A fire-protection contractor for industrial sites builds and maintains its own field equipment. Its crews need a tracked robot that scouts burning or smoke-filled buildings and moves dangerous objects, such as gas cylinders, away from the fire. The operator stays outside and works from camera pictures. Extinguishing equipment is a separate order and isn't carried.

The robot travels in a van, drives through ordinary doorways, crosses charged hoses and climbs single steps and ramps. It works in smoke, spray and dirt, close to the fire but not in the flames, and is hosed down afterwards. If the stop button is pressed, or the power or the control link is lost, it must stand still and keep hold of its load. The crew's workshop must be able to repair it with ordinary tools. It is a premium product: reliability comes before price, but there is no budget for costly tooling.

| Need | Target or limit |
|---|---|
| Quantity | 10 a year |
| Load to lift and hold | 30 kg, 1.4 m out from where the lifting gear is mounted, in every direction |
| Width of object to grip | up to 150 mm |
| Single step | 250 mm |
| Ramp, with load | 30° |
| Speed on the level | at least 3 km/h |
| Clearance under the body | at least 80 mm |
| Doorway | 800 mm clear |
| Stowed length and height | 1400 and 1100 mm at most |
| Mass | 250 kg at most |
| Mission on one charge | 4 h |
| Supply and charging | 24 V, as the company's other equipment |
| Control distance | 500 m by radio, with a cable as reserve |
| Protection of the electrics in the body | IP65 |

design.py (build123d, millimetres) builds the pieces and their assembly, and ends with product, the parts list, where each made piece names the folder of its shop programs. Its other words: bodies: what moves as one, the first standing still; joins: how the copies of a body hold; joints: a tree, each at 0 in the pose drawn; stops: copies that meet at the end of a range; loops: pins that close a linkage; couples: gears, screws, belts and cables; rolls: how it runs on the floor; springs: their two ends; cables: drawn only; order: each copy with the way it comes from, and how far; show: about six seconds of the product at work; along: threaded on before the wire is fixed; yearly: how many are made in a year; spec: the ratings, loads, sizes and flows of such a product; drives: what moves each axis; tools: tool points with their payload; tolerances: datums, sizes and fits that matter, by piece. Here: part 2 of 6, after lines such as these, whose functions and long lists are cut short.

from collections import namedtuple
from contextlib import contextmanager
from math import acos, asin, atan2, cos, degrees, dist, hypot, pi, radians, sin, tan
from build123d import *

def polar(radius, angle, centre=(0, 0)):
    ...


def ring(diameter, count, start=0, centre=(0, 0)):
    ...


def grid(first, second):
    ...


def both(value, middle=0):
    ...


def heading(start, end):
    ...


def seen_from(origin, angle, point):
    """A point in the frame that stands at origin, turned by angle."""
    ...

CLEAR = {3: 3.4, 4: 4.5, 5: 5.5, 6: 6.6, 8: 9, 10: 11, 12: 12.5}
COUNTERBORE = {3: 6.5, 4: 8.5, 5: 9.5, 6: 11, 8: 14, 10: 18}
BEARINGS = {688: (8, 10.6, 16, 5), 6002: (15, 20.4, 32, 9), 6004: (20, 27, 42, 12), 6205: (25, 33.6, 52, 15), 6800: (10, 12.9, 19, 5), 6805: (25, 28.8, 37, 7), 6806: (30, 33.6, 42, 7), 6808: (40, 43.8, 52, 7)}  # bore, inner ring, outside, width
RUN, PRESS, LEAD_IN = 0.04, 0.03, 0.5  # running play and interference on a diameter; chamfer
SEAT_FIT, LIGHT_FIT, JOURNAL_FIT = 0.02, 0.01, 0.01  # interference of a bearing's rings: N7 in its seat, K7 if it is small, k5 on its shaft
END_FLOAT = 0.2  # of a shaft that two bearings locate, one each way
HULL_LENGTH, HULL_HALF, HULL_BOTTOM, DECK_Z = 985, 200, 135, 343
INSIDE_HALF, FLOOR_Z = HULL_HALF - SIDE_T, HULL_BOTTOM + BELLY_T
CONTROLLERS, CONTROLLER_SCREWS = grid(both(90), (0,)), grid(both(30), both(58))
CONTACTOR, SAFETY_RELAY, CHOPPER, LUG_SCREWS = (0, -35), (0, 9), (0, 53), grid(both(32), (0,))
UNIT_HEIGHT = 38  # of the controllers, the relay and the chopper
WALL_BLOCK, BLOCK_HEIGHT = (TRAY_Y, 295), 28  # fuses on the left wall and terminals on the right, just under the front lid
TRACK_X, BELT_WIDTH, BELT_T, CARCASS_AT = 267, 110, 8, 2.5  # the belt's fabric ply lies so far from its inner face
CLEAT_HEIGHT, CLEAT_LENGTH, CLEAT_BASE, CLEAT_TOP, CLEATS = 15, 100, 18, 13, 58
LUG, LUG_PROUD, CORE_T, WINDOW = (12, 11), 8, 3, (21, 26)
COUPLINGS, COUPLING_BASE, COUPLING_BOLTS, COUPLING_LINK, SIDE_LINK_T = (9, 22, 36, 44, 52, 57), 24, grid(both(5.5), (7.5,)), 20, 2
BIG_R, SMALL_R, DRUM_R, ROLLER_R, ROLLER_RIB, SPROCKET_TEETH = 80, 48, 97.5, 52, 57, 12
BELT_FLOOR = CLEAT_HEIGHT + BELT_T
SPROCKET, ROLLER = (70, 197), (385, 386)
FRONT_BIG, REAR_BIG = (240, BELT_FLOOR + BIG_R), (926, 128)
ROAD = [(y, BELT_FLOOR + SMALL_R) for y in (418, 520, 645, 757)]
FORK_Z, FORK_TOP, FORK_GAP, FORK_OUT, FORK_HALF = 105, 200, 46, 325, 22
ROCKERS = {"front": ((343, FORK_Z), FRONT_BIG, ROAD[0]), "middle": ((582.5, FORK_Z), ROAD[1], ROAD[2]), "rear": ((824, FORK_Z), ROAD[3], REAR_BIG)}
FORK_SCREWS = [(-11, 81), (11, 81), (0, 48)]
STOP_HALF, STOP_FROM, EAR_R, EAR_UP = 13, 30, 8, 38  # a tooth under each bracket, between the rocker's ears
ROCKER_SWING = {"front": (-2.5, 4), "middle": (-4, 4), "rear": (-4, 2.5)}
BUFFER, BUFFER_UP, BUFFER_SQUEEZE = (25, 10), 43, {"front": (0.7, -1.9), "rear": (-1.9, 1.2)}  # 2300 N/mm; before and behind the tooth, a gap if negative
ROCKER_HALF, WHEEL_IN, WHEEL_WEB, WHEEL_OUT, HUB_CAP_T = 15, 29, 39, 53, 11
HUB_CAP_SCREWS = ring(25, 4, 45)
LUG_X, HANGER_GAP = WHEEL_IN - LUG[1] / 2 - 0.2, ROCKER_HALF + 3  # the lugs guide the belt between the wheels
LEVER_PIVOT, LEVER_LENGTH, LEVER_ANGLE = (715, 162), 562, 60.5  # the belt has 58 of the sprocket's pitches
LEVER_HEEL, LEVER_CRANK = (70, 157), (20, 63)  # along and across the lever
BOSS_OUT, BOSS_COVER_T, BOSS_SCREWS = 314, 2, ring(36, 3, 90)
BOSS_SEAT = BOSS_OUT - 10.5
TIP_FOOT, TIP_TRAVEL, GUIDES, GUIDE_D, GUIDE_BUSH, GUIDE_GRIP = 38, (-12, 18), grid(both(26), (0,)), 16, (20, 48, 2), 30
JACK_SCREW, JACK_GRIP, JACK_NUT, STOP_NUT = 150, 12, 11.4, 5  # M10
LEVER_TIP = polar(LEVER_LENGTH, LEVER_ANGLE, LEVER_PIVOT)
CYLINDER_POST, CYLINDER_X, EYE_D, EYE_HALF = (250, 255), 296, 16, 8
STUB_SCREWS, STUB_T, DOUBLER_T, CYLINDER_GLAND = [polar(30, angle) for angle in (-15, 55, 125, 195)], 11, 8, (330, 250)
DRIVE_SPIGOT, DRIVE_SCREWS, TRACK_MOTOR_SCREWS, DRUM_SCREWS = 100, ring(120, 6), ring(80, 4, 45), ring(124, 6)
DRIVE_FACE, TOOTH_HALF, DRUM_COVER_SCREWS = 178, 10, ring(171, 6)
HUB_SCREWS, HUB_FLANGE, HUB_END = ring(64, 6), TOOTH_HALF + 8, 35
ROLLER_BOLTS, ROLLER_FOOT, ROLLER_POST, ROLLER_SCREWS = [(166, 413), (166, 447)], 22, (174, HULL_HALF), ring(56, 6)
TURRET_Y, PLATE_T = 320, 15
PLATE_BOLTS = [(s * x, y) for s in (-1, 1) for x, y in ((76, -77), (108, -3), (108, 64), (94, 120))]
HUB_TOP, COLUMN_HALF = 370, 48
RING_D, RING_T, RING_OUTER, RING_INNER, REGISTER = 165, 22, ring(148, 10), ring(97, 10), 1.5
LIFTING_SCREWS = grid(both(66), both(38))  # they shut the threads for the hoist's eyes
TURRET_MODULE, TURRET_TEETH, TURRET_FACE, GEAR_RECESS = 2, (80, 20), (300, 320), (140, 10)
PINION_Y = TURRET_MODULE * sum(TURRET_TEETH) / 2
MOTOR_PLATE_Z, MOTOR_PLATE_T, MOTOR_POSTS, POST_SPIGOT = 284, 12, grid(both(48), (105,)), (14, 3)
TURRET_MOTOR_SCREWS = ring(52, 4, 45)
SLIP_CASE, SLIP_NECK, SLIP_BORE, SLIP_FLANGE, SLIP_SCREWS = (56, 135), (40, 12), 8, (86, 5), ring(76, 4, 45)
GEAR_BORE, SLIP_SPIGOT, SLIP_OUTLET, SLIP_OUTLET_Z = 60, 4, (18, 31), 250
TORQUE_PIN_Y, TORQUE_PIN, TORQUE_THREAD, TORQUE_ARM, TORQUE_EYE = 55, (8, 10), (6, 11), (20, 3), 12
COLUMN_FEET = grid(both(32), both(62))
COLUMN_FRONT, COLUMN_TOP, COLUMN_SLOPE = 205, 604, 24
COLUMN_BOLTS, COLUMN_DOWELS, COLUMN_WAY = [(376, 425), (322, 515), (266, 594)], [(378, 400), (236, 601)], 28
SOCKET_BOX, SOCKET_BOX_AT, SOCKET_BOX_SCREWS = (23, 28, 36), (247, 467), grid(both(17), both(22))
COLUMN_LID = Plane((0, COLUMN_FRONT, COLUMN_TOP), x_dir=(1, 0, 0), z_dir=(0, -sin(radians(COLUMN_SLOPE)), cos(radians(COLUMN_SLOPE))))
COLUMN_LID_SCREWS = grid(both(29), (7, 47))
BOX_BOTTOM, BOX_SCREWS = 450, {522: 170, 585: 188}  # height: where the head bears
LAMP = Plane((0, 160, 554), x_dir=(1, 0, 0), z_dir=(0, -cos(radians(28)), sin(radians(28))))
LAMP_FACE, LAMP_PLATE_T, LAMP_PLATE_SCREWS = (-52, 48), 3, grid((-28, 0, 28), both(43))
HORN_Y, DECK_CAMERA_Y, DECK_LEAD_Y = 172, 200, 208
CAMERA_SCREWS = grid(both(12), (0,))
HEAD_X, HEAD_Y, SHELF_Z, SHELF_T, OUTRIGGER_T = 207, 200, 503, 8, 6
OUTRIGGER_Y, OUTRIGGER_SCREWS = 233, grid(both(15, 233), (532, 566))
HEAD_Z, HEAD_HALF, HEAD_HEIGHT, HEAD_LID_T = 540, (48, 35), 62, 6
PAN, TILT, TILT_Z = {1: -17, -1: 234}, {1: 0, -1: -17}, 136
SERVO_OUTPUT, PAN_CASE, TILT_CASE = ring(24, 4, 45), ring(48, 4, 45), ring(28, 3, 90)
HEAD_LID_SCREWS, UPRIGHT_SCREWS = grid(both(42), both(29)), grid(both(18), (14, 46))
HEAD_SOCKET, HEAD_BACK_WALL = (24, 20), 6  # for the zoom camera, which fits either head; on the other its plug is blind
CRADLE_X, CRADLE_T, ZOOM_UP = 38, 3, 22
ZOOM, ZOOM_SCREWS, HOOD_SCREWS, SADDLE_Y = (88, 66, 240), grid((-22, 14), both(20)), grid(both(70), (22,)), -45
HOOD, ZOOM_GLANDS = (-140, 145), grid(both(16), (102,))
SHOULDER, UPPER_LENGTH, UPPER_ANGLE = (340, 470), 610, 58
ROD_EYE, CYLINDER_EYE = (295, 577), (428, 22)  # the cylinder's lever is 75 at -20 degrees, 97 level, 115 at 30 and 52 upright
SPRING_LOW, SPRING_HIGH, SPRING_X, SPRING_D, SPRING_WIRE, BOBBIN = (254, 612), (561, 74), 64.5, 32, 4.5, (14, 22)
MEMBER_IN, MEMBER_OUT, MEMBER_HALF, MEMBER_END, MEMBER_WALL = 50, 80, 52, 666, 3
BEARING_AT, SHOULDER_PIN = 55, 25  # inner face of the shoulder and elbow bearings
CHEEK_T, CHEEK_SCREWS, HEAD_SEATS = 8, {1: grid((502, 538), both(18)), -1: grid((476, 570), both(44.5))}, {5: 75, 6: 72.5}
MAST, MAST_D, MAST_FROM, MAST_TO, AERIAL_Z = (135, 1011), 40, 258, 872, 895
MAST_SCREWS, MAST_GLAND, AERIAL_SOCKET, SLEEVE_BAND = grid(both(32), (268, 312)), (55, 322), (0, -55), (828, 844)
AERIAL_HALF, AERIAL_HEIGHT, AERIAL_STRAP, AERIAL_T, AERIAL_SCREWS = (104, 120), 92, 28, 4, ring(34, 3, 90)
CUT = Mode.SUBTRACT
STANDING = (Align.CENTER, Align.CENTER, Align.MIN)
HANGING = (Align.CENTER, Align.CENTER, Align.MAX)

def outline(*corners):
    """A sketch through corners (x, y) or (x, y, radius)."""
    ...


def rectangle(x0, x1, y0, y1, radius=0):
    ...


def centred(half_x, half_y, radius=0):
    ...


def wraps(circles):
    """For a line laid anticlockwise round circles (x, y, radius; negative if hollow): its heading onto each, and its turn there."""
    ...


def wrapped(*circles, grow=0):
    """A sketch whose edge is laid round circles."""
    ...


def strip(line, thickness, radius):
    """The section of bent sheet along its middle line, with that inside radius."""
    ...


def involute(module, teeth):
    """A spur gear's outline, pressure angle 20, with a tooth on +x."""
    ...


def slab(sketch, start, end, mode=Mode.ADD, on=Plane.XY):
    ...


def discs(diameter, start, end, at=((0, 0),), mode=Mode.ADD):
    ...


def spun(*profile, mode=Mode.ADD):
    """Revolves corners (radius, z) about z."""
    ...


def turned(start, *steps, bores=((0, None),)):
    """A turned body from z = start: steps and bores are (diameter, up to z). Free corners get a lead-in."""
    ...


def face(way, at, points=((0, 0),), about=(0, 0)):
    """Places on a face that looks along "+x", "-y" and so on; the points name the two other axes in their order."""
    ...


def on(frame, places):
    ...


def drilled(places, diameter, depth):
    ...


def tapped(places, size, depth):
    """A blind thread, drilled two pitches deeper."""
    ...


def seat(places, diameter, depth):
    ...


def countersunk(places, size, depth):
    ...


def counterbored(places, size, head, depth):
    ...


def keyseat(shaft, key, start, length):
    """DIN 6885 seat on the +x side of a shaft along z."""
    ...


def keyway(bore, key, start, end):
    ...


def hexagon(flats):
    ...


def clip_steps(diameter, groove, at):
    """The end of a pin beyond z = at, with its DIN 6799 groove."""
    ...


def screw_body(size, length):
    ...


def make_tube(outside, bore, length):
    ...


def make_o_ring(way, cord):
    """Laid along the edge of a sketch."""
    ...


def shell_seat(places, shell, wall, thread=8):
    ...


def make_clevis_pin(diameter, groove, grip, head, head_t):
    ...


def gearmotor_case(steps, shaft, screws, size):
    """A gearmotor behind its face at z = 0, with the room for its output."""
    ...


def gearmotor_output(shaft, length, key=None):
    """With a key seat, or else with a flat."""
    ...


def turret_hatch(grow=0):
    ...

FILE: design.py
def flanged_unit(half, height, foot, screws):
    with BuildPart() as unit:
        slab(centred(*foot, 3), 0, 4)
        slab(centred(*half, 3), 4, height)
        drilled(face("+z", 4, screws), CLEAR[4], 4)
    return unit.part


def make_track_controller():
    return flanged_unit((40, 50), UNIT_HEIGHT, (40, 65), CONTROLLER_SCREWS)


def make_contactor():
    return flanged_unit((24, 24), 62, (39, 24), LUG_SCREWS)


def make_safety_relay():
    return flanged_unit((24, 16), UNIT_HEIGHT, (39, 16), LUG_SCREWS)


def make_brake_chopper():
    return flanged_unit((24, 24), UNIT_HEIGHT, (39, 24), LUG_SCREWS)


def make_fuse_block():
    return flanged_unit((24, 30), BLOCK_HEIGHT, (39, 30), LUG_SCREWS)


def make_terminal_block():
    return flanged_unit((24, 24), BLOCK_HEIGHT, (39, 24), LUG_SCREWS)


def make_radio_modem():
    return flanged_unit((25, 32), 26, (39, 32), LUG_SCREWS)


# ================================================================ belts
# The belt's inner face runs round these, anticlockwise as seen from +x
BELT_CIRCLES = [(*SPROCKET, DRUM_R), (*FRONT_BIG, BIG_R), (ROAD[3][0], FRONT_BIG[1], BIG_R), (*REAR_BIG, BIG_R), (*LEVER_TIP, BIG_R), (*ROLLER, 0.5 - ROLLER_RIB - BELT_FLOOR)]


def belt_runs(level):
    """The line so far over the belt's inner face, as (start, heading, length, radius); a straight run has no radius."""
    circles = [(x, y, r + level) for x, y, r in BELT_CIRCLES]
    arcs, runs = wraps(circles), []
    for k, ((x, y, r), (onto, turn)) in enumerate(zip(circles, arcs)):
        following = circles[(k + 1) % len(circles)]
        leave = polar(r, onto + turn - 90, (x, y))
        runs += [(polar(r, onto - 90, (x, y)), onto, radians(turn) * r, r), (leave, onto + turn, dist(leave, polar(following[2], onto + turn - 90, following)), None)]
    return runs


BELT_RUNS = belt_runs(CARCASS_AT)  # the pitch line
BELT_LENGTH = sum(run[2] for run in BELT_RUNS)
CLEAT_PITCH, FIRST_CLEAT = BELT_LENGTH / CLEATS, 8
BELT_HOLES = [(0.5, 0, WINDOW), *[(0, y, (LUG[1], LUG[0] + 1)) for y in both(LUG_X)]]  # for the teeth and the lugs: pitches along, place across, size


def on_belt(along, outward=0):
    """Place and heading at that length along the belt."""
    along %= BELT_LENGTH
    for start, way, length, radius in BELT_RUNS:
        if along <= length + 1e-9:
            point, now = polar(along, way, start), way
            if radius:
                now = way + degrees(along / radius)
                point = polar(radius, now - 90, polar(radius, way + 90, start))
            return polar(outward, now - 90, point), now
        along -= length


def cleat_place(number):
    """In the belt's frame: z points out of the belt, y across it."""
    point, way = on_belt(FIRST_CLEAT + number * CLEAT_PITCH, BELT_T - CARCASS_AT)
    return Plane((*point, 0), x_dir=(*polar(1, way), 0), z_dir=(*polar(1, way - 90), 0)).location


def make_track_belt():
    """Straight-warp belting EP 250/1: one polyester ply, 1.3 thick, between covers of CR. It is made for pulleys of 140; 1000 N stretch the belt by 20."""
    half = BELT_WIDTH / 2
    with BuildPart() as belt:  # spliced endless
        slab(wrapped(*BELT_CIRCLES, grow=BELT_T), -half, half)
        slab(wrapped(*BELT_CIRCLES), -half, half, CUT)
        for phase, aside, (width, length) in BELT_HOLES:
            middles = [FIRST_CLEAT + (k + phase) * CLEAT_PITCH for k in range(CLEATS)]
            holes = [outline(*[on_belt(s + a * length / 2, b * BELT_T)[0] for a, b in ((-1, 1), (1, 1), (1, -1), (-1, -1))]) for s in middles]
            slab(Sketch([hole.face() for hole in holes]), *both(width / 2, aside), CUT)
    return belt.part


def cleat_body(base, slope):
    half, top = CLEAT_LENGTH / 2, (base + CLEAT_TOP - CLEAT_BASE) / 2
    slab(outline((-base / 2, 0), (base / 2, 0), (top, CLEAT_HEIGHT, 4), (-top, CLEAT_HEIGHT, 4)), -half, half, on=Plane.XZ)
    slab(outline((-half, 0), (half, 0), (half - slope, CLEAT_HEIGHT, slope + 1), (slope - half, CLEAT_HEIGHT, slope + 1)), -base, base, Mode.INTERSECT, Plane.YZ)
    for y in both(LUG_X):
        slab(Pos(0, y) * centred(LUG[0] / 2, LUG[1] / 2, 4), -BELT_T - LUG_PROUD, 0)


def core_outline():
    """A bar in the cleat with a horn in each lug; the horns' tips stand in the mould."""
    (inner, outer), tip = both(LUG[1] / 2 - 1.5, LUG_X), -BELT_T - LUG_PROUD - 1
    half = [(inner, 4, 3), (inner, tip, 1), (outer, tip, 1), (outer, 12, 4)]
    return outline(*half, *[(-y, z, r) for y, z, r in half[::-1]])


def make_cleat_core():
    with BuildPart() as core:
        slab(core_outline(), -CORE_T / 2, CORE_T / 2)
    return core.part


def make_cleat():
    with BuildPart() as cleat:
        cleat_body(CLEAT_BASE, 5)
        slab(core_outline(), -CORE_T / 2, CORE_T / 2, CUT, Plane.YZ)
    return cleat.part


def make_coupling_cleat():
    with BuildPart() as cleat:
        cleat_body(COUPLING_BASE, 0)
        slab(centred(1, CLEAT_LENGTH), 7, CLEAT_HEIGHT, CUT)
        slab(centred(COUPLING_BASE, COUPLING_LINK / 2), 2, CLEAT_HEIGHT, CUT)
        drilled(face("+y", CLEAT_LENGTH / 2, COUPLING_BOLTS), 5, CLEAT_LENGTH)
    return cleat.part


def coupling_link(thickness):
    with BuildPart() as link:
        slab(rectangle(-11, 11, 2, 13, 3), 0, thickness)
        drilled(face("+z", thickness, COUPLING_BOLTS), CLEAR[5], thickness)
    return link.part


def make_coupling_link():
    return coupling_link(COUPLING_LINK)


def make_side_link():
    return coupling_link(SIDE_LINK_T)


# ================================================================ track drive
DRIVE_BEARINGS, DRIVE_SEAL, DRIVE_END = (180, 228), 246, 254
DRIVE_KEYS = ((8, 144, 32), (8, TRACK_X - 8, 40))  # width, start, length


def make_track_motor():
    with BuildPart() as motor:
        turned(-170, (70, -140), (90, -62), (96, 0))
        discs(40.1, -40, 0, mode=CUT)
        tapped(face("+z", 0, TRACK_MOTOR_SCREWS), 6, 16)
    return motor.part


def make_track_motor_hub():
    with BuildPart() as hub:
        turned(-39.9, (40, -0.5), bores=[(25, None)])
        keyway(25, DRIVE_KEYS[0][0], -40, 0)
    return hub.part


def make_drive_housing():
    inner, outer = DRIVE_BEARINGS
    with BuildPart() as housing:
        turned(DRIVE_FACE, (DRIVE_SPIGOT, HULL_HALF), (138, HULL_HALF + 10), (66, DRIVE_END), bores=[(52 - SEAT_FIT, inner + 15), (45, outer), (52 - SEAT_FIT, None)])
        drilled(face("+z", HULL_HALF + 10, DRIVE_SCREWS), CLEAR[6], 10)
        counterbored(face("+z", HULL_HALF + 10, TRACK_MOTOR_SCREWS), 6, 7, HULL_HALF + 10 - DRIVE_FACE)
    return housing.part


def make_drive_shaft():
    inner, outer = DRIVE_BEARINGS
    end = TRACK_X + HUB_END - 0.5
    with BuildPart() as shaft:
        turned(142, (25 - RUN / 2, inner - 1.3), (23.9, inner), (25 + JOURNAL_FIT, inner + 15), (31, outer), (25 + JOURNAL_FIT, outer + 15), (25 - RUN / 2, end))
        for size in DRIVE_KEYS:
            keyseat(25, *size)
        tapped(face("+z", end), 8, 20)
    return shaft.part


def make_seal_sleeve():
    with BuildPart() as sleeve:
        turned(DRIVE_BEARINGS[1] + 15, (32, TRACK_X - TOOTH_HALF), bores=[(25, None)])
    return sleeve.part


def make_sprocket_wheel():
    corners = []
    for k in range(SPROCKET_TEETH):
        tooth = [(DRUM_R - 12, -10, 4), (DRUM_R + 11, -7, 2), (DRUM_R + 11, 7, 2), (DRUM_R - 12, 10, 4)]
        corners += [(*seen_from((0, 0), -360 * k / SPROCKET_TEETH, (x, y)), r) for x, y, r in tooth]
    with BuildPart() as wheel:
        slab(outline(*corners), -TOOTH_HALF, TOOTH_HALF)
        drilled(face("+z", TOOTH_HALF), 42.5, 2 * TOOTH_HALF)
        drilled(face("+z", TOOTH_HALF, HUB_SCREWS), 8, 2 * TOOTH_HALF)
        drilled(face("+z", TOOTH_HALF, DRUM_SCREWS), CLEAR[8], 2 * TOOTH_HALF)
        drilled(face("+z", TOOTH_HALF, ring(120, 6, 30)), 30, 2 * TOOTH_HALF)
    return wheel.part


def make_sprocket_hub():
    with BuildPart() as hub:
        turned(-TOOTH_HALF, (42, TOOTH_HALF), (82, HUB_FLANGE), (42, HUB_END), bores=[(25, None)])
        keyway(25, DRIVE_KEYS[1][0], -TOOTH_HALF, HUB_END)
        drilled(face("+z", HUB_FLANGE, HUB_SCREWS), CLEAR[8], HUB_FLANGE - TOOTH_HALF)
    return hub.part


def make_sprocket_drum():
    with BuildPart() as drum:
        turned(TOOTH_HALF, (2 * (DRUM_R - 10), WHEEL_IN), (2 * DRUM_R, WHEEL_OUT), bores=[(90, TOOTH_HALF + 8), (163, WHEEL_OUT - 3), (181, None)])
        drilled(face("+z", TOOTH_HALF + 8, DRUM_SCREWS), CLEAR[8], 8)
        tapped(face("+z", WHEEL_OUT - 3, DRUM_COVER_SCREWS), 3, 9)
    return drum.part


def make_sprocket_cover():
    with BuildPart() as cover:
        discs(180, 0, 3)
        countersunk(face("+z", 3, DRUM_COVER_SCREWS), 3, 3)
    return cover.part


# ================================================================ wheels, rockers and levers
AXLE_COLLAR = ROCKER_HALF - BEARINGS[6002][3]


def wheel_body(radius):
    turned(ROCKER_HALF, (20, ROCKER_HALF + 1), (30, WHEEL_IN), (2 * radius, WHEEL_OUT), bores=[(15, WHEEL_WEB), (2 * radius - 13, None)])
    tapped(face("+z", WHEEL_WEB, HUB_CAP_SCREWS), 3, 6.5)


def make_small_wheel():
    with BuildPart() as wheel:
        wheel_body(SMALL_R)
    return wheel.part


def make_large_wheel():
    with BuildPart() as wheel:
        wheel_body(BIG_R)
        drilled(face("+z", WHEEL_WEB, ring(92, 5, 90)), 42, WHEEL_WEB - WHEEL_IN)
    return wheel.part


def make_wheel_axle():
    end = WHEEL_WEB - 0.5
    with BuildPart() as axle:
        turned(-end, (15 - RUN / 2, -ROCKER_HALF), (15 + JOURNAL_FIT, -AXLE_COLLAR), (19, AXLE_COLLAR), (15 + JOURNAL_FIT, ROCKER_HALF), (15 - RUN / 2, end))
        tapped(face("+z", end) + face("-z", -end), 6, 16)
    return axle.part


def make_hub_cap():
    with BuildPart() as cap:
        turned(0, (35, HUB_CAP_T))
        countersunk(face("+z", HUB_CAP_T), 6, HUB_CAP_T)
        countersunk(face("+z", HUB_CAP_T, HUB_CAP_SCREWS), 3, HUB_CAP_T)
    return cap.part


def axle_seats(centres):
    for way, at in (("+z", ROCKER_HALF), ("-z", -ROCKER_HALF)):
        seat(face(way, at, centres), BEARINGS[6002][2] - SEAT_FIT, BEARINGS[6002][3])
    drilled(face("+z", ROCKER_HALF, centres), 28, 2 * ROCKER_HALF)

BRACKET_TOP = FORK_TOP - FORK_Z


def rocker_ears(which):
    """Circles of a rocker's outline: each ear meets a flank of the bracket's tooth, or the buffer on it, at one end of the swing."""
    if which in BUFFER_SQUEEZE:
        (front, rear), top = [FORK_HALF + BUFFER[1] - squeeze for squeeze in BUFFER_SQUEEZE[which]], BUFFER_UP + BUFFER[0] / 2
        return (rear + 6, top, 6), (rear - 6, STOP_FROM - 1, -6), (6 - front, STOP_FROM - 1, -6), (-front - 6, top, 6)
    (a, b), (y, z) = [seen_from((0, 0), swing, (hand * (FORK_HALF + EAR_R), EAR_UP)) for hand, swing in zip((-1, 1), ROCKER_SWING[which])]
    return (y, z, EAR_R), (y - EAR_R - 6, STOP_FROM - 1, -6), (a + EAR_R + 6, STOP_FROM - 1, -6), (a, b, EAR_R)


def rocker(which):
    pivot, *axles = ROCKERS[which]
    front, rear = [seen_from(pivot, 0, axle) for axle in axles]
    with BuildPart() as arm:
        slab(wrapped((*front, 22), (*rear, 22), *rocker_ears(which)), -ROCKER_HALF, ROCKER_HALF)
        axle_seats([front, rear])
        seat(face("+z", ROCKER_HALF) + face("-z", -ROCKER_HALF), 22, ROCKER_HALF)
    return arm.part


def make_front_rocker():
    return rocker("front")


def make_middle_rocker():
    return rocker("middle")


def make_rear_rocker():
    return rocker("rear")


def rocker_bush(gap):
    with BuildPart() as bush:
        turned(1, (22 + PRESS, ROCKER_HALF), (25, gap - 0.3), bores=[(16, None)])
    return bush.part


def make_fork_bush():
    return rocker_bush(FORK_GAP)


def make_hanger_bush():
    return rocker_bush(HANGER_GAP)


TOOTH_SPAN = both(STOP_HALF, TRACK_X - HULL_HALF)
BUFFER_SEATS = [place for way, y in (("-y", -FORK_HALF), ("+y", FORK_HALF)) for place in face(way, y, [(TRACK_X - HULL_HALF, BUFFER_UP)])]


def bracket_body(section, out, waist):
    """x out from the hull's side, y along it, z up from the pin."""
    slab(section, -FORK_HALF, FORK_HALF, on=Plane.XZ)
    half = [(FORK_HALF, BRACKET_TOP), (FORK_HALF, waist), (10.5, -13, 9)]
    slab(outline(*[(-y, *rest) for y, *rest in half], *half[::-1]), 0, FORK_OUT - HULL_HALF, Mode.INTERSECT, Plane.YZ)
    seat(face("+x", out), 16, out)
    tapped(face("-x", 0, FORK_SCREWS[:2]), 8, 22)


def make_fork_bracket():
    inner, outer, out, top = TRACK_X - FORK_GAP - HULL_HALF, TRACK_X + FORK_GAP - HULL_HALF, FORK_OUT - HULL_HALF, BRACKET_TOP
    with BuildPart() as fork:
        near, far = TOOTH_SPAN
        tooth = (near, top - 28, 8), (near, STOP_FROM), (far, STOP_FROM), (far, top - 28, 8)
        section = outline((0, -13), (inner, -13), (inner, top - 28, 8), *tooth, (outer - 14, top - 28, 8), (outer, top - 46, 8), (outer, -13), (out, -13), (out, top - 26), (out - 20, top), (0, top))
        bracket_body(section, out, top - 44)
        slab(rectangle(near, far, STOP_FROM, top), -FORK_HALF, FORK_HALF, on=Plane.XZ)  # the tooth keeps the full width
        drilled(face("-x", 0, FORK_SCREWS[2:]), 8, inner)
        tapped(BUFFER_SEATS, 6, 12)
    return fork.part


def make_hanger_bracket():
    out = TRACK_X - HANGER_GAP - HULL_HALF
    with BuildPart() as hanger:
        tooth = (out, STOP_FROM), (TOOTH_SPAN[1], STOP_FROM), (TOOTH_SPAN[1], 50), (28, 50)
        bracket_body(outline((0, -13), (out, -13), *tooth, (28, BRACKET_TOP), (0, BRACKET_TOP)), out, STOP_FROM)
        tapped(face("-x", 0, FORK_SCREWS[2:]), 8, 22)
    return hanger.part


PIN_HEADS = {"Fork": FORK_OUT, "Hanger": TRACK_X + HANGER_GAP}


def make_fork_pin():
    return make_clevis_pin(16, 12, PIN_HEADS["Fork"] - HULL_HALF + 0.2, 20, 1.5)


def make_hanger_pin():
    return make_clevis_pin(16, 12, PIN_HEADS["Hanger"] - HULL_HALF + 0.2, 25, 3)


TIP_FACE = LEVER_LENGTH - TIP_FOOT
LEVER_END = TIP_FACE + TIP_TRAVEL[0] - GUIDE_BUSH[2]  # drawn right in, the carrier meets the bushes' flanges
GUIDE_FROM, JACK_TAIL = LEVER_END - GUIDE_BUSH[1] - 6, TIP_FACE + JACK_GRIP - JACK_SCREW
STOP_NUT_AT = JACK_TAIL + 2
STOP_WALL = STOP_NUT_AT + STOP_NUT + TIP_TRAVEL[1]
JACK_NUT_AT = STOP_WALL + 10


def make_lever():
    hollows = (103, 30, -46), (212, 15, -40)  # clear the rear fork and wheels when it is lowered
    with BuildPart() as lever:
        slab(wrapped((0, 0, 30), *hollows, (338, -26, 16), (LEVER_END - 4, -40, 4), (LEVER_END - 4, 40, 4), (320, 160, -75), (*LEVER_HEEL, 24), (*LEVER_CRANK, 22)), -ROCKER_HALF, ROCKER_HALF)
        axle_seats([LEVER_HEEL])
        seat(face("+z", ROCKER_HALF) + face("-z", -ROCKER_HALF), 36, ROCKER_HALF)
        seat(face("+z", ROCKER_HALF, [LEVER_CRANK]) + face("-z", -ROCKER_HALF, [LEVER_CRANK]), 20, ROCKER_HALF)
        # Windows for the jack screw's nut, with room for a spanner, and for the stop nut on its tail
        slab(rectangle(JACK_NUT_AT, JACK_NUT_AT + JACK_NUT + 0.2, -24, 24, 5.5), -ROCKER_HALF, ROCKER_HALF, CUT)
        slab(rectangle(JACK_TAIL + TIP_TRAVEL[0] - 2, STOP_WALL, -16, 16, 6), -ROCKER_HALF, ROCKER_HALF, CUT)
        seat(face("+x", LEVER_END, GUIDES), GUIDE_BUSH[0], LEVER_END - GUIDE_FROM - TIP_TRAVEL[0] + 1)
        drilled(face("+x", LEVER_END), CLEAR[10], LEVER_END - STOP_WALL)
    return lever.part


def make_tip_carrier():
    half = [(-TIP_FOOT, 44, 2), (4, 44, 8), (24, 16, 12)]
    with BuildPart() as carrier:
        slab(outline(*[(s, -p, r) for s, p, r in half], *half[::-1]), -ROCKER_HALF, ROCKER_HALF)
        axle_seats([(0, 0)])
        seat(face("-x", -TIP_FOOT, GUIDES), GUIDE_D, GUIDE_GRIP)
        tapped(face("-x", -TIP_FOOT), 10, JACK_GRIP + 3)
    return carrier.part


def make_guide_rod():
    with BuildPart() as rod:
        turned(GUIDE_FROM, (GUIDE_D - 2 * RUN, TIP_FACE), (GUIDE_D + PRESS, TIP_FACE + GUIDE_GRIP))
    return rod.part


def make_guide_bush():
    with BuildPart() as bush:
        turned(LEVER_END - GUIDE_BUSH[1], (GUIDE_BUSH[0] + PRESS, LEVER_END), (26, LEVER_END + GUIDE_BUSH[2]), bores=[(GUIDE_D, None)])
    return bush.part


def make_lever_bush():
    with BuildPart() as bush:
        turned(1, (36 + 2 * PRESS, ROCKER_HALF), (45, ROCKER_HALF + 2.8), bores=[(30, None)])
    return bush.part


def hull_stub(*steps):
    turned(INSIDE_HALF + 1, (30, HULL_HALF), (78, HULL_HALF + STUB_T), *steps, bores=[(20, steps[0][1] - 18), (0, None)])
    drilled(face("+z", HULL_HALF + STUB_T, STUB_SCREWS), CLEAR[8], STUB_T)


LEVER_JOURNAL = both(ROCKER_HALF + 3, TRACK_X)


def make_lever_axle():
    with BuildPart() as axle:
        hull_stub((44, LEVER_JOURNAL[0]), (30 - 2 * RUN, LEVER_JOURNAL[1]))  # the bushes close a little as they are pressed in
        tapped(face("+z", LEVER_JOURNAL[1]), 10, 22)
    return axle.part


def make_lever_boss():
    with BuildPart() as boss:
        turned(LEVER_JOURNAL[1], (50, BOSS_OUT))
        counterbored(face("+z", BOSS_OUT), 10, BOSS_OUT - BOSS_SEAT, BOSS_OUT - LEVER_JOURNAL[1])
        tapped(face("+z", BOSS_OUT, BOSS_SCREWS), 3, 8)
    return boss.part


def make_boss_cover():
    with BuildPart() as cover:
        discs(49, 0, BOSS_COVER_T)
        countersunk(face("+z", BOSS_COVER_T, BOSS_SCREWS), 3, BOSS_COVER_T)
    return cover.part


EYE_SPAN = both(EYE_HALF + 0.2, CYLINDER_X)


def make_cylinder_post():
    with BuildPart() as post:
        hull_stub((36, EYE_SPAN[0]), *clip_steps(EYE_D - RUN, 12, EYE_SPAN[1]))
    return post.part


def make_crank_pin():
    with BuildPart() as pin:
        turned(TRACK_X - ROCKER_HALF + 1, (20 + PRESS, TRACK_X + ROCKER_HALF), (25, EYE_SPAN[0]), *clip_steps(EYE_D - RUN, 12, EYE_SPAN[1]))
        tapped(face("-z", TRACK_X - ROCKER_HALF + 1), 8, 14)
    return pin.part


ROLLER_HALF, ROLLER_BEARING = 48, 32  # the bearings' inner faces, from the middle of the belt


def make_hold_down_roller():
    with BuildPart() as roller:
        discs(2 * ROLLER_R, -ROLLER_HALF, ROLLER_HALF)
        discs(2 * ROLLER_RIB, -9, 9)
        drilled(face("+z", ROLLER_HALF, ring(2 * ROLLER_R + 20, 7)), 32, 2 * ROLLER_HALF)
        seat(face("+z", ROLLER_HALF) + face("-z", -ROLLER_HALF), 42 - SEAT_FIT, ROLLER_HALF - ROLLER_BEARING)
        drilled(face("+z", ROLLER_HALF), 36, 2 * ROLLER_HALF)
        tapped(face("+z", ROLLER_HALF, ROLLER_SCREWS), 4, 10)
    return roller.part


def make_roller_cover():
    with BuildPart() as cover:
        turned(ROLLER_HALF, (72, ROLLER_HALF + 9), bores=[(34, ROLLER_HALF + 6), (0, None)])
        countersunk(face("+z", ROLLER_HALF + 9, ROLLER_SCREWS), 4, 9)
    return cover.part


def make_roller_axle():
    start, end = ROLLER_POST[0] - TRACK_X + 0.5, ROLLER_BEARING + 11.5
    with BuildPart() as axle:
        turned(start, (20 - RUN / 2, -ROLLER_BEARING - 12), (20 + JOURNAL_FIT, -ROLLER_BEARING), (25, ROLLER_BEARING), (20 + JOURNAL_FIT, end))
        tapped(face("+z", end) + face("-z", start), 8, 18)
    return axle.part


def make_roller_spacer():
    with BuildPart() as spacer:
        turned(ROLLER_POST[1] - TRACK_X, (26, -ROLLER_BEARING - 12), bores=[(20, None)])
    return spacer.part


def make_left_roller_bracket():
    with BuildPart() as bracket:
        slab(rectangle(150, ROLLER_POST[1], ROLLER[0] - 20, 463, 4), DECK_Z, DECK_Z + ROLLER_FOOT)
        slab(rectangle(*ROLLER_POST, *both(20, ROLLER[0]), 4), DECK_Z, ROLLER[1] + 18)
        seat(face("+x", ROLLER_POST[1], [ROLLER]), 20, ROLLER_POST[1] - ROLLER_POST[0])
        drilled(face("+z", DECK_Z + ROLLER_FOOT, ROLLER_BOLTS), CLEAR[10], ROLLER_FOOT)
    return bracket.part


def make_right_roller_bracket():
    with BuildPart() as bracket:
        add(mirror(make_left_roller_bracket(), Plane.YZ, mode=Mode.PRIVATE))
    return bracket.part


# ================================================================ mast
MAST_FOOT_HALF, MAST_OFF, MAST_PLAY = 42, MAST[1] - HULL_LENGTH, 0.25


def make_mast_foot():
    with BuildPart() as foot:
        slab(outline((-MAST_FOOT_HALF, -MAST_OFF), (MAST_FOOT_HALF, -MAST_OFF), (MAST_FOOT_HALF, 10 - MAST_OFF), (26, 10 - MAST_OFF), (26, 28, 14), (-26, 28, 14), (-26, 10 - MAST_OFF), (-MAST_FOOT_HALF, 10 - MAST_OFF)), MAST_FROM - 6, 326)
        seat(face("+z", 326), MAST_D + MAST_PLAY, 326 - MAST_FROM)
        drilled(face("-z", MAST_FROM - 6), 20, 6)
        drilled(face("+y", 10 - MAST_OFF, MAST_SCREWS), CLEAR[6], 10)
        drilled(face("+y", 28, grid((0,), (272, 310))), 6, 11)
    return foot.part


def make_mast_tube():
    return make_tube(MAST_D, MAST_D - 4, MAST_TO - MAST_FROM)


def make_mast_sleeve():
    with BuildPart() as sleeve:
        turned(SLEEVE_BAND[0], (MAST_D + 16, SLEEVE_BAND[1]), (MAST_D + 12, AERIAL_Z), bores=[(MAST_D + MAST_PLAY, MAST_TO), (0, None)])
        drilled(face("-x", -MAST_D / 2 - 8, [(0, sum(SLEEVE_BAND) / 2)]), 6, 10)
        tapped(face("+z", AERIAL_Z, AERIAL_SCREWS), 4, 10)
    return sleeve.part


def make_aerial_strap():
    end, top = AERIAL_HALF[1] - AERIAL_T / 2, AERIAL_HEIGHT - AERIAL_T / 2
    with BuildPart() as strap:
        slab(strip([(-end, 0), (-end, top), (end, top), (end, 0)], AERIAL_T, AERIAL_T + 1), -AERIAL_STRAP, AERIAL_STRAP, on=Plane.YZ)
    return strap.part


def make_aerial_base():
    with BuildPart() as base:
        slab(centred(AERIAL_STRAP, AERIAL_HALF[1] - AERIAL_T), 0, AERIAL_T)
        drilled(face("+z", AERIAL_T, [AERIAL_SOCKET]), CLEAR[12], AERIAL_T)
        drilled(face("+z", AERIAL_T, AERIAL_SCREWS), CLEAR[4], AERIAL_T)
    return base.part


def make_aerial_wing():
    tab = AERIAL_HALF[1] - 1.5 * AERIAL_T
    with BuildPart() as wing:  # its ends are tabs inside the strap
        half = [(AERIAL_STRAP - 20, tab), (AERIAL_STRAP + 4, tab)]
        slab(strip([*[(x, -y) for x, y in half], (AERIAL_HALF[0], 0), *half[::-1]], AERIAL_T, AERIAL_T + 1), AERIAL_T, AERIAL_HEIGHT - 2 * AERIAL_T - 1)
    return wing.part


def make_antenna():
    with BuildPart() as antenna:  # with its lead's plug; the plastic frame guards it
        spun((0, -38), (5.5, -38), (5.5, -14), (6, -14), (6, 0), (11, 0), (11, 70, 6), (0, 70))
    return antenna.part


# ================================================================ turret
PLATE_TOP, RING_TOP = DECK_Z + PLATE_T, DECK_Z + REGISTER
RING_Z = RING_TOP - RING_T
GEAR_WEB = TURRET_FACE[0] + GEAR_RECESS[1]
SLIP_FLANGE_Z = GEAR_WEB - SLIP_FLANGE[1]
SLIP_CASE_TOP, SLIP_ROTOR_TOP = SLIP_FLANGE_Z - 1, GEAR_WEB + SLIP_SPIGOT
PINION_BORE, PINION_KEY, MOTOR_PLATE_TOP = 16, (5, 7, 40), MOTOR_PLATE_Z + MOTOR_PLATE_T
PINION_BEARINGS = (MOTOR_PLATE_TOP - BEARINGS[6806][3], DECK_Z + 2)  # one on each side of the teeth, so that the motor's shaft carries only torque
# The lower bearing is pressed onto the pinion; the upper lies behind the slewing ring, so it is pressed into the plate first, and its journal (10 rpm) slides in
PINION_JOURNALS = (BEARINGS[6806][0] + JOURNAL_FIT, BEARINGS[6806][0] - RUN / 2)
CORD, CORD_OFF, CORD_GROOVE, LEAD_GROOVE = 4, 6, (5.2, 3), (14, 1.5)  # O-rings under the plate, squeezed by a quarter


def pinion_seat(places, fit, depth, relief):
    seat(places, BEARINGS[6806][2] - fit, depth)
    drilled(places, 38, depth + relief)


def make_turret_plate():
    with BuildPart() as plate:
        half = [(70, -135, 10), (137, -55, 10), (137, 95, 6), (100, 135, 6), (62, 135, 20), (20, 147, 20)]  # the rear edge bulges over the pinion's bearing
        slab(outline(*half, *[(-x, y, r) for x, y, r in half[::-1]]), DECK_Z, PLATE_TOP)
        seat(face("+z", PLATE_TOP), 130, PLATE_T)
        drilled(face("+z", PLATE_TOP, PLATE_BOLTS), CLEAR[8], PLATE_T)
        # Under the plate
        seat(face("-z", DECK_Z), RING_D, REGISTER)
        tapped(face("-z", RING_TOP, RING_OUTER), 5, 10)
        drilled(face("-z", DECK_Z, [(0, DECK_LEAD_Y - TURRET_Y)]), 7, PLATE_T)
        drilled(face("-z", DECK_Z, [(0, DECK_LEAD_Y - TURRET_Y)]), *LEAD_GROOVE)
        inner, outer = both(CORD_GROOVE[0] / 2, CORD_OFF)
        slab(turret_hatch(outer) - turret_hatch(inner), DECK_Z, DECK_Z + CORD_GROOVE[1], CUT)
        drilled(face("-z", DECK_Z, MOTOR_POSTS), 8, PLATE_T)
        seat(face("-z", DECK_Z, MOTOR_POSTS), *POST_SPIGOT)
        pinion_seat(face("-z", DECK_Z, [(0, PINION_Y)]), SEAT_FIT, PINION_BEARINGS[1] + BEARINGS[6806][3] + END_FLOAT - DECK_Z, 1)
        countersunk(face("-z", DECK_Z, CAMERA_SCREWS, (0, DECK_CAMERA_Y - TURRET_Y)), 4, PLATE_T)
    return plate.part


def make_turret_o_ring():
    return make_o_ring(turret_hatch(CORD_OFF), CORD)


def make_lead_o_ring():
    with BuildPart() as seal:
        Torus(6, 1)
    return seal.part


def make_slewing_outer_ring():
    with BuildPart() as outer:
        spun((62.03, 0), (RING_D / 2, 0), (RING_D / 2, RING_T), (62.03, RING_T), (62.03, 15), (65.05, 11), (62.03, 7))
        counterbored(face("-z", 0, RING_OUTER), 5, 5.5, RING_T)
    return outer.part


def make_slewing_inner_ring():
    with BuildPart() as inner:
        spun((40, 0), (62, 0), (62, 7), (65, 11), (62, 15), (62, RING_T), (40, RING_T))
        drilled(face("-z", 0, RING_INNER), CLEAR[5], RING_T)
    return inner.part


def make_turret_hub():
    with BuildPart() as hub:
        turned(DECK_Z - 8, (80 - RUN / 2, RING_TOP), (110, PLATE_TOP + 2), (170, HUB_TOP), bores=[(50, None)])
        tapped(face("-z", RING_TOP, RING_INNER), 5, 14)
        drilled(face("+z", HUB_TOP, LIFTING_SCREWS), 6, HUB_TOP - PLATE_TOP - 2)
        countersunk(face("-z", PLATE_TOP + 2, COLUMN_FEET), 8, HUB_TOP - PLATE_TOP - 2)
    return hub.part


def make_turret_gear():
    with BuildPart() as gear:
        slab(involute(TURRET_MODULE, TURRET_TEETH[0]), *TURRET_FACE)
        discs(110, TURRET_FACE[1], RING_Z)
        discs(79.8, RING_Z, RING_Z + 6)  # the pilot leaves room for the hardening's warp
        drilled(face("-z", TURRET_FACE[0]), *GEAR_RECESS)
        seat(face("-z", GEAR_WEB), GEAR_BORE, RING_Z + 6 - GEAR_WEB)
        drilled(face("+z", RING_Z, RING_INNER), CLEAR[5], RING_Z - GEAR_WEB)
        tapped(face("-z", GEAR_WEB, SLIP_SCREWS), 4, 7)
    return gear.part


def make_turret_slip_ring():
    bottom, half, arm = SLIP_CASE_TOP - SLIP_CASE[1], TORQUE_ARM[0] / 2, both(TORQUE_ARM[1] / 2, MOTOR_PLATE_Z - TORQUE_PIN[1] / 2)
    with BuildPart() as case:  # the column breathes and drains into the hull through its bore
        turned(bottom, (SLIP_CASE[0], SLIP_CASE_TOP), bores=[(SLIP_BORE, SLIP_FLANGE_Z - SLIP_NECK[1] - 0.1), (SLIP_NECK[0] + 0.1, None)])
        slab(rectangle(-half, half, SLIP_BORE, TORQUE_PIN_Y + half, half), *arm)
        discs(TORQUE_EYE, *arm, [(0, TORQUE_PIN_Y)], CUT)
        with Locations(*face("+x", SLIP_OUTLET[1], [(0, SLIP_OUTLET_Z)]), *face("-x", -SLIP_OUTLET[1], [(0, SLIP_OUTLET_Z)])):
            Cylinder(SLIP_OUTLET[0] / 2, SLIP_OUTLET[1] - SLIP_NECK[0] / 2, align=HANGING)
    return case.part


def make_turret_slip_ring_rotor():
    with BuildPart() as rotor:
        turned(SLIP_FLANGE_Z - SLIP_NECK[1], (SLIP_NECK[0], SLIP_FLANGE_Z), (SLIP_FLANGE[0], GEAR_WEB), (GEAR_BORE - 0.2, SLIP_ROTOR_TOP), bores=[(SLIP_BORE, None)])
        drilled(face("+z", GEAR_WEB, SLIP_SCREWS), CLEAR[4], SLIP_FLANGE[1])
    return rotor.part


def make_torque_arm_grommet():
    bore, height = TORQUE_PIN
    low, high = both(TORQUE_ARM[1] / 2, height / 2)
    with BuildPart() as grommet:
        turned(0, (TORQUE_EYE + 3, low), (TORQUE_EYE, high), (TORQUE_EYE + 3, height), bores=[(bore, None)])
    return grommet.part


def make_shoulder_screw():
    top = TORQUE_PIN[1] + 5.5
    with BuildPart() as screw:  # ISO 7379
        screw_body(*TORQUE_THREAD)
        discs(TORQUE_PIN[0], 0, TORQUE_PIN[1])
        turned(TORQUE_PIN[1], (13, top))
        slab(hexagon(4), top - 3.3, top, CUT)
    return screw.part


def make_turret_pinion():
    (low, upper), width = PINION_BEARINGS, BEARINGS[6806][3]
    with BuildPart() as pinion:
        slab(involute(TURRET_MODULE, TURRET_TEETH[1]), TURRET_FACE[0] - 1, TURRET_FACE[1] + 1)
        turned(low, (PINION_JOURNALS[0], low + width), (32.5, upper), (PINION_JOURNALS[1], upper + width))
        drilled(face("+z", upper + width), PINION_BORE, upper + width - low)
        keyway(PINION_BORE, PINION_KEY[0], low, upper + width)
    return pinion.part


def make_turret_motor():
    return gearmotor_case((-138, (56, -70), (62, 0)), PINION_BORE, TURRET_MOTOR_SCREWS, 5)


def make_turret_motor_shaft():
    return gearmotor_output(PINION_BORE, sum(PINION_KEY[1:]) + 3, PINION_KEY)


def make_turret_motor_plate():
    (left, right), middle, width = MOTOR_POSTS, (0, PINION_Y, 32), BEARINGS[6806][3]
    with BuildPart() as plate:
        slab(wrapped((0, TORQUE_PIN_Y, 10), (*right, 14), middle, (*left, 14)), 0, MOTOR_PLATE_T)
        drilled(face("+z", MOTOR_PLATE_T, [(0, TORQUE_PIN_Y)]), TORQUE_THREAD[0], MOTOR_PLATE_T)
        pinion_seat(face("+z", MOTOR_PLATE_T, [(0, PINION_Y)]), 0, width, MOTOR_PLATE_T - width)  # H7: the pinion's bearing slides in
        drilled(face("+z", MOTOR_PLATE_T, TURRET_MOTOR_SCREWS, (0, PINION_Y)), CLEAR[5], MOTOR_PLATE_T)
        seat(face("+z", MOTOR_PLATE_T, MOTOR_POSTS), *POST_SPIGOT)
        drilled(face("+z", MOTOR_PLATE_T, MOTOR_POSTS), CLEAR[8], MOTOR_PLATE_T)
        drilled(face("-z", 0, MOTOR_POSTS), COUNTERBORE[8], POST_SPIGOT[1])
    return plate.part


def make_motor_post():
    spigot, reach = POST_SPIGOT[0] - RUN / 2, POST_SPIGOT[1] - 0.5
    with BuildPart() as post:  # its spigots keep the pinion's two bearings in line
        turned(MOTOR_PLATE_TOP - reach, (spigot, MOTOR_PLATE_TOP), (22, DECK_Z), (spigot, DECK_Z + reach), bores=[(CLEAR[8], None)])
    return post.part


COLUMN_PEAK = polar(69, COLUMN_SLOPE, (COLUMN_FRONT, COLUMN_TOP))
COLUMN_BACK, COLUMN_NECK = (380, 490), (308, 598)
EYE_SET_X, EYE_SET_WAY = 38, heading(COLUMN_BACK, COLUMN_NECK) - 90
EYE_SET_DEPTH = seen_from(ROD_EYE, EYE_SET_WAY, COLUMN_BACK)[0]
EYE_SET = Plane((EYE_SET_X, *ROD_EYE), x_dir=(1, 0, 0), z_dir=(0, *polar(1, EYE_SET_WAY))).location


def column_half(side):
    span = lambda depth: sorted((0, side * depth))
    outside, inside = ("+x", "-x")[::side]
    with BuildPart() as half:
        slab(outline((240, HUB_TOP), (394, HUB_TOP), (394, 450, 30), (*COLUMN_BACK, 30), (*COLUMN_NECK, 20), (*COLUMN_PEAK, 8), (COLUMN_FRONT, COLUMN_TOP), (COLUMN_FRONT, 440), (240, 400, 12)), *span(COLUMN_HALF), on=Plane.YZ)
        # The room inside, and the harness's ways into it
        room = outline((217, 444, 8), (262, 396, 8), (362, 396, 8), (362, 432, 8), (316, 440, 8), (300, 480, 8), (300, 515, 8), (264, 548, 8), (246, 586, 8), (217, 586, 8))
        slab(room, *span(32), CUT, Plane.YZ)
        slab(rectangle(*both(22, TURRET_Y), HUB_TOP - 1, 400), *span(20), CUT, Plane.YZ)
        slab(rectangle(COLUMN_FRONT - 1, 220, 510, 560), *span(20), CUT, Plane.YZ)
        slab(wrapped((*ROD_EYE, 17), (400, 522, 17), (305, 660, 17)), *span(EYE_HALF + 0.2), CUT, Plane.YZ)
        seat(face(outside, side * COLUMN_HALF, [SHOULDER]), SHOULDER_PIN, COLUMN_HALF)
        seat(face(inside, 0, COLUMN_DOWELS), 8, COLUMN_HALF if side > 0 else 16)
        seat(face(outside, side * COLUMN_HALF, [ROD_EYE]), EYE_D, COLUMN_HALF)
        tapped(face(outside, side * COLUMN_HALF, [SPRING_LOW]), 8, 15)
        tapped(face(outside, side * COLUMN_HALF, OUTRIGGER_SCREWS), 6, 11.5)
        drilled(face(outside, side * COLUMN_HALF, [SOCKET_BOX_AT]), COLUMN_WAY, 17)
        tapped(face(outside, side * COLUMN_HALF, SOCKET_BOX_SCREWS, SOCKET_BOX_AT), 4, 10)
        tapped(face("-z", HUB_TOP, [p for p in COLUMN_FEET if p[0] * side > 0], (0, TURRET_Y)), 8, 18)
        tapped(face("-y", COLUMN_FRONT, grid((side * 40,), BOX_SCREWS)), 4, 12)
        tapped(on(COLUMN_LID, face("+z", 0, [p for p in COLUMN_LID_SCREWS if p[0] * side > 0])), 4, 9)
        if side > 0:
            counterbored(face(outside, COLUMN_HALF, COLUMN_BOLTS), 6, 18, COLUMN_HALF)
            drilled([EYE_SET * Pos(0, 0, EYE_SET_DEPTH)], 6, EYE_SET_DEPTH)
        else:
            tapped(face(inside, 0, COLUMN_BOLTS), 6, 18)
    return half.part


def make_left_column_half():
    return column_half(1)


def make_right_column_half():
    return column_half(-1)


def socket_box(hose):
    half_x, half_y, height = SOCKET_BOX
    with BuildPart() as box:
        slab(centred(half_x, half_y, 3), 0, height)
        slab(centred(half_x - 6, half_y - 12, 6), 0, height - 6, CUT)
        counterbored(face("+z", height, SOCKET_BOX_SCREWS), 4, height - 6, height)
        shell_seat(face("-x", -half_x, [(0, height / 2)]), 18, 6)
        if hose:
            shell_seat(face("+z", height), 22, 6, 6)
    return box.part


def make_left_socket_box():
    return socket_box(True)


def make_right_socket_box():
    return socket_box(False)


def make_column_lid():
    with BuildPart() as lid:
        slab(rectangle(-COLUMN_HALF, COLUMN_HALF, 0, 54, 3), 0, 5)
        countersunk(face("+z", 5, COLUMN_LID_SCREWS), 4, 5)
    return lid.part


def make_column_pad():
    with BuildPart() as pad:
        slab(outline((-23, 4), (23, 4), (23, 13), (36, 13, 3), (36, 41, 3), (23, 41), (23, 50), (-23, 50), (-23, 41), (-36, 41, 3), (-36, 13, 3), (-23, 13)), 0, 3)
    return pad.part

def make_lamp_box():
    low, high = [tuple(LAMP.from_local_coords((0, along, -LAMP_PLATE_T)))[1:] for along in LAMP_FACE]
    with BuildPart() as box:
        slab(outline((COLUMN_FRONT, BOX_BOTTOM), (COLUMN_FRONT, high[1]), high, low, (low[0], BOX_BOTTOM, 6)), -COLUMN_HALF, COLUMN_HALF, on=Plane.YZ)
        slab(rectangle(-32, 32, BOX_BOTTOM + 8, 576, 9), -COLUMN_FRONT, -182, CUT, Plane.XZ)
        slab(rectangle(-32, 32, BOX_BOTTOM + 8, 522, 9), -COLUMN_FRONT, -152, CUT, Plane.XZ)
        for z, head in BOX_SCREWS.items():
            drilled(face("-y", 130, grid(both(40), (z,))), COUNTERBORE[4], head - 130)
            drilled(face("+y", COLUMN_FRONT, grid(both(40), (z,))), CLEAR[4], COLUMN_FRONT - head)
        drilled(on(LAMP, face("+z", -LAMP_PLATE_T)), 12, 29)
        tapped(on(LAMP, face("+z", -LAMP_PLATE_T, LAMP_PLATE_SCREWS)), 3, 6)
        drilled(face("-z", BOX_BOTTOM, [(0, HORN_Y)]), 12, 8)
    return box.part


def make_lamp_plate():
    with BuildPart() as plate:
        slab(rectangle(-COLUMN_HALF, COLUMN_HALF, *LAMP_FACE, 2), -LAMP_PLATE_T, 0)
        drilled(face("+z", 0), CLEAR[12], LAMP_PLATE_T)
        countersunk(face("+z", 0, LAMP_PLATE_SCREWS), 3, LAMP_PLATE_T)
    return plate.part


def make_beacon():
    with BuildPart() as beacon:
        spun((0, -10), (6, -10), (6, 0), (39, 0), (39, 10), (37, 10), (35, 32, 5), (0, 34))
    return beacon.part


def make_horn():
    with BuildPart() as horn:
        spun((0, -8), (6, -8), (6, 0), (28, 0), (28, 28, 6), (0, 28))
    return horn.part


# ================================================================ side heads
OUTRIGGER_X, SHELF_TOP = COLUMN_HALF + OUTRIGGER_T, SHELF_Z + SHELF_T


def make_outrigger_foot():
    with BuildPart() as foot:
        slab(rectangle(*both(27, OUTRIGGER_Y), SHELF_Z - 6, 580, 4), 0, OUTRIGGER_T)
        drilled(face("+z", OUTRIGGER_T, OUTRIGGER_SCREWS), CLEAR[6], OUTRIGGER_T)
    return foot.part


def make_outrigger_shelf():
    with BuildPart() as shelf:
        slab(outline((OUTRIGGER_X, OUTRIGGER_Y - 22), (HEAD_X + 22, HEAD_Y - 26, 20), (HEAD_X + 22, HEAD_Y + 22, 20), (OUTRIGGER_X, OUTRIGGER_Y + 22)), 0, SHELF_T)
        drilled(face("+z", SHELF_T, SERVO_OUTPUT, (HEAD_X, HEAD_Y)), CLEAR[4], SHELF_T)
    return shelf.part


def make_outrigger_rib():
    with BuildPart() as rib:
        slab(outline((OUTRIGGER_X, SHELF_TOP), (135, SHELF_TOP), (135, SHELF_TOP + 5), (OUTRIGGER_X + 5, 572), (OUTRIGGER_X, 572)), -2, 2)
    return rib.part


PAN_SOCKET = (SHELF_TOP + HEAD_Z - 2) / 2


def make_pan_foot():
    with BuildPart() as foot:
        slab(centred(24, 20, 3), SHELF_TOP, HEAD_Z - 2)
        drilled(face("+z", HEAD_Z - 2, SERVO_OUTPUT), CLEAR[4], HEAD_Z - 2 - SHELF_TOP)
        drilled(face("+z", HEAD_Z - 2), 11, HEAD_Z - 2 - SHELF_TOP)
        shell_seat(face("+x", 24, [(0, PAN_SOCKET)]), 18, 10.5)
        drilled(face("+x", 24, [(0, PAN_SOCKET)]), 11, 24)
    return foot.part


def servo_case(diameter, length, screws, screw_face):
    with BuildPart() as case:
        turned(-length, (diameter, 0))
        discs(34.1, -8, 0, mode=CUT)
        tapped(face(*screw_face, screws), 3, 10)
    return case.part


def servo_output(proud):
    with BuildPart() as output:
        turned(-7.9, (34, proud))
        tapped(face("+z", proud, SERVO_OUTPUT), 4, 10)
    return output.part


def make_pan_servo():
    return servo_case(56, 48, PAN_CASE, ("+z", 0))


def make_pan_servo_output():
    return servo_output(7)


def make_tilt_servo():
    return servo_case(38, 25, TILT_CASE, ("-z", -25))


def make_tilt_servo_output():
    return servo_output(HEAD_HALF[0] - CRADLE_X)


def make_head_box():
    half_x, half_y = HEAD_HALF
    with BuildPart() as box:
        slab(centred(half_x, half_y, 2), 0, HEAD_HEIGHT)
        slab(rectangle(*both(half_x - 9), 4 - half_y, half_y - HEAD_BACK_WALL, 10), 5, HEAD_HEIGHT, CUT)
        shell_seat(face("+y", half_y, [HEAD_SOCKET]), 18, HEAD_BACK_WALL + 4.5, HEAD_BACK_WALL + 2)
        drilled(face("-z", 0), 36, 5)
        countersunk(face("-z", 0, PAN_CASE), 3, 5)
        tapped(face("+z", HEAD_HEIGHT, HEAD_LID_SCREWS), 3, 8)
        drilled(face("+x", half_x, UPRIGHT_SCREWS), 4, 10)
        drilled(face("+x", half_x, [(0, 30)]), 10.5, 9)
    return box.part


def make_head_lid():
    with BuildPart() as lid:
        slab(centred(HEAD_HALF[0], HEAD_HALF[1], 2), 0, HEAD_LID_T)
        countersunk(face("+z", HEAD_LID_T, HEAD_LID_SCREWS), 3, HEAD_LID_T)
    return lid.part


UPRIGHT_T = 29


def make_head_upright():
    inner, outer = HEAD_HALF[0], HEAD_HALF[0] + UPRIGHT_T
    with BuildPart() as upright:
        slab(outline((-HEAD_HALF[1], 0, 3), (HEAD_HALF[1], 0, 3), (HEAD_HALF[1], 50), (22, TILT_Z + 23, 4), (-22, TILT_Z + 23, 4), (-HEAD_HALF[1], 50)), inner, outer, on=Plane.YZ)
        drilled(face("-x", inner, [(0, TILT_Z)]), 38.5, 25)
        drilled(face("-z", 0, [(inner + 12, 0)]), 13, TILT_Z - 12)  # the lead's way
        drilled(face("-x", inner, [(0, 30)]), 9, 12)
        countersunk(face("+x", outer, [(y, -z) for y, z in TILT_CASE], (0, TILT_Z)), 3, 4)
        countersunk(face("+x", outer, UPRIGHT_SCREWS), 4, UPRIGHT_T)
    return upright.part


def make_zoom_cradle():
    cheek, top = CRADLE_X - CRADLE_T / 2, ZOOM_UP - CRADLE_T / 2
    with BuildPart() as cradle:
        slab(strip([(cheek, -34), (cheek, top), (-32, top)], CRADLE_T, CRADLE_T + 1), -32, 32, on=Plane.XZ)
        drilled(face("+x", CRADLE_X, SERVO_OUTPUT), CLEAR[4], CRADLE_T)
        drilled(face("+z", ZOOM_UP, ZOOM_SCREWS), CLEAR[5], CRADLE_T)
    return cradle.part


SADDLE_SCREWS = grid(both(24), (SADDLE_Y,))
HOOD_T = 2


def make_zoom_camera():
    width, height, length = ZOOM
    with BuildPart() as camera:  # looks along -y
        slab(rectangle(-width / 2, width / 2, 0, height, 9), -length / 2, length / 2, on=Plane.XZ)
        drilled(face("-y", -length / 2, [(0, height / 2)]), 50, 4)
        tapped(face("-z", 0, ZOOM_SCREWS), 5, 10)
        tapped(face("+x", width / 2, HOOD_SCREWS) + face("-x", -width / 2, HOOD_SCREWS), 3, 8)
        tapped(face("+z", height, SADDLE_SCREWS), 4, 10)
        discs(14, -14, 0, ZOOM_GLANDS)
    return camera.part


def make_camera_hood():
    side, top = ZOOM[0] / 2 + HOOD_T / 2, ZOOM[1] + HOOD_T / 2
    with BuildPart() as hood:
        slab(strip([(-side, 12), (-side, top), (side, top), (side, 12)], HOOD_T, 6), -HOOD[1], -HOOD[0], on=Plane.XZ)
        for way, x in (("+x", 1), ("-x", -1)):
            drilled(face(way, x * (side + HOOD_T / 2), HOOD_SCREWS), CLEAR[3], HOOD_T)
        drilled(face("+z", top + HOOD_T / 2, SADDLE_SCREWS), CLEAR[4], HOOD_T)
    return hood.part


SPOT_D, SPOT_UP = 28, 20


def make_lamp_saddle():
    with BuildPart() as saddle:
        slab(outline((-31, 0), (31, 0), (31, 7), (11, SPOT_UP + 18, 14), (-11, SPOT_UP + 18, 14), (-31, 7)), -14, 14, on=Plane.XZ)
        drilled(face("+y", 14, [(0, SPOT_UP)]), SPOT_D + 0.2, 28)
        counterbored(face("+z", 30, [(x, 0) for x, _ in SADDLE_SCREWS]), 4, 23, 30)
        drilled(face("+z", SPOT_UP + 18), 4, 7)
    return saddle.part


def make_spot_lamp():
    with BuildPart() as lamp:
        spun((0, -26), (7, -26), (7, -14), (SPOT_D / 2, -14), (SPOT_D / 2, 14), (17, 14), (17, 44), (14, 44), (14, 42), (0, 42))
    return lamp.part


SIGHT_FLOOR, SIGHT_SHELF, SIGHT_CAMERA_X = -36, 10, -62
FINDER_SCREWS = grid((2,), both(16))


def make_sight_cradle():
    cheek, low, top = CRADLE_X - CRADLE_T / 2, SIGHT_FLOOR - CRADLE_T / 2, SIGHT_SHELF - CRADLE_T / 2
    with BuildPart() as cradle:
        slab(strip([(cheek, 22), (cheek, low), (-cheek, low), (-cheek, top), (-84, top)], CRADLE_T, CRADLE_T + 1), -28, 28, on=Plane.XZ)
        drilled(face("+x", CRADLE_X, SERVO_OUTPUT), CLEAR[4], CRADLE_T)
        drilled(face("+x", CRADLE_X), 9, CRADLE_T)
        drilled(face("+z", SIGHT_FLOOR, FINDER_SCREWS), CLEAR[4], CRADLE_T)
        drilled(face("+z", SIGHT_SHELF, CAMERA_SCREWS, (SIGHT_CAMERA_X, 0)), CLEAR[4], CRADLE_T)
    return cradle.part


def make_range_finder():
    with BuildPart() as finder:
        slab(outline((-16, 0), (20, 0), (20, 30, 14), (-16, 30, 14)), -34, 34, on=Plane.XZ)
        slab(rectangle(-14, 10, -10, 22, 3), 28, 62)
        with Locations(*face("+y", 22, [(-2, 52)])):
            Cylinder(9, 52, align=STANDING)
        tapped(face("-z", 0, FINDER_SCREWS), 4, 10)
    return finder.part


# ================================================================ upper arm
AT_ELBOW = (UPPER_LENGTH, 0)
CHEEK_IN = MEMBER_IN - CHEEK_T
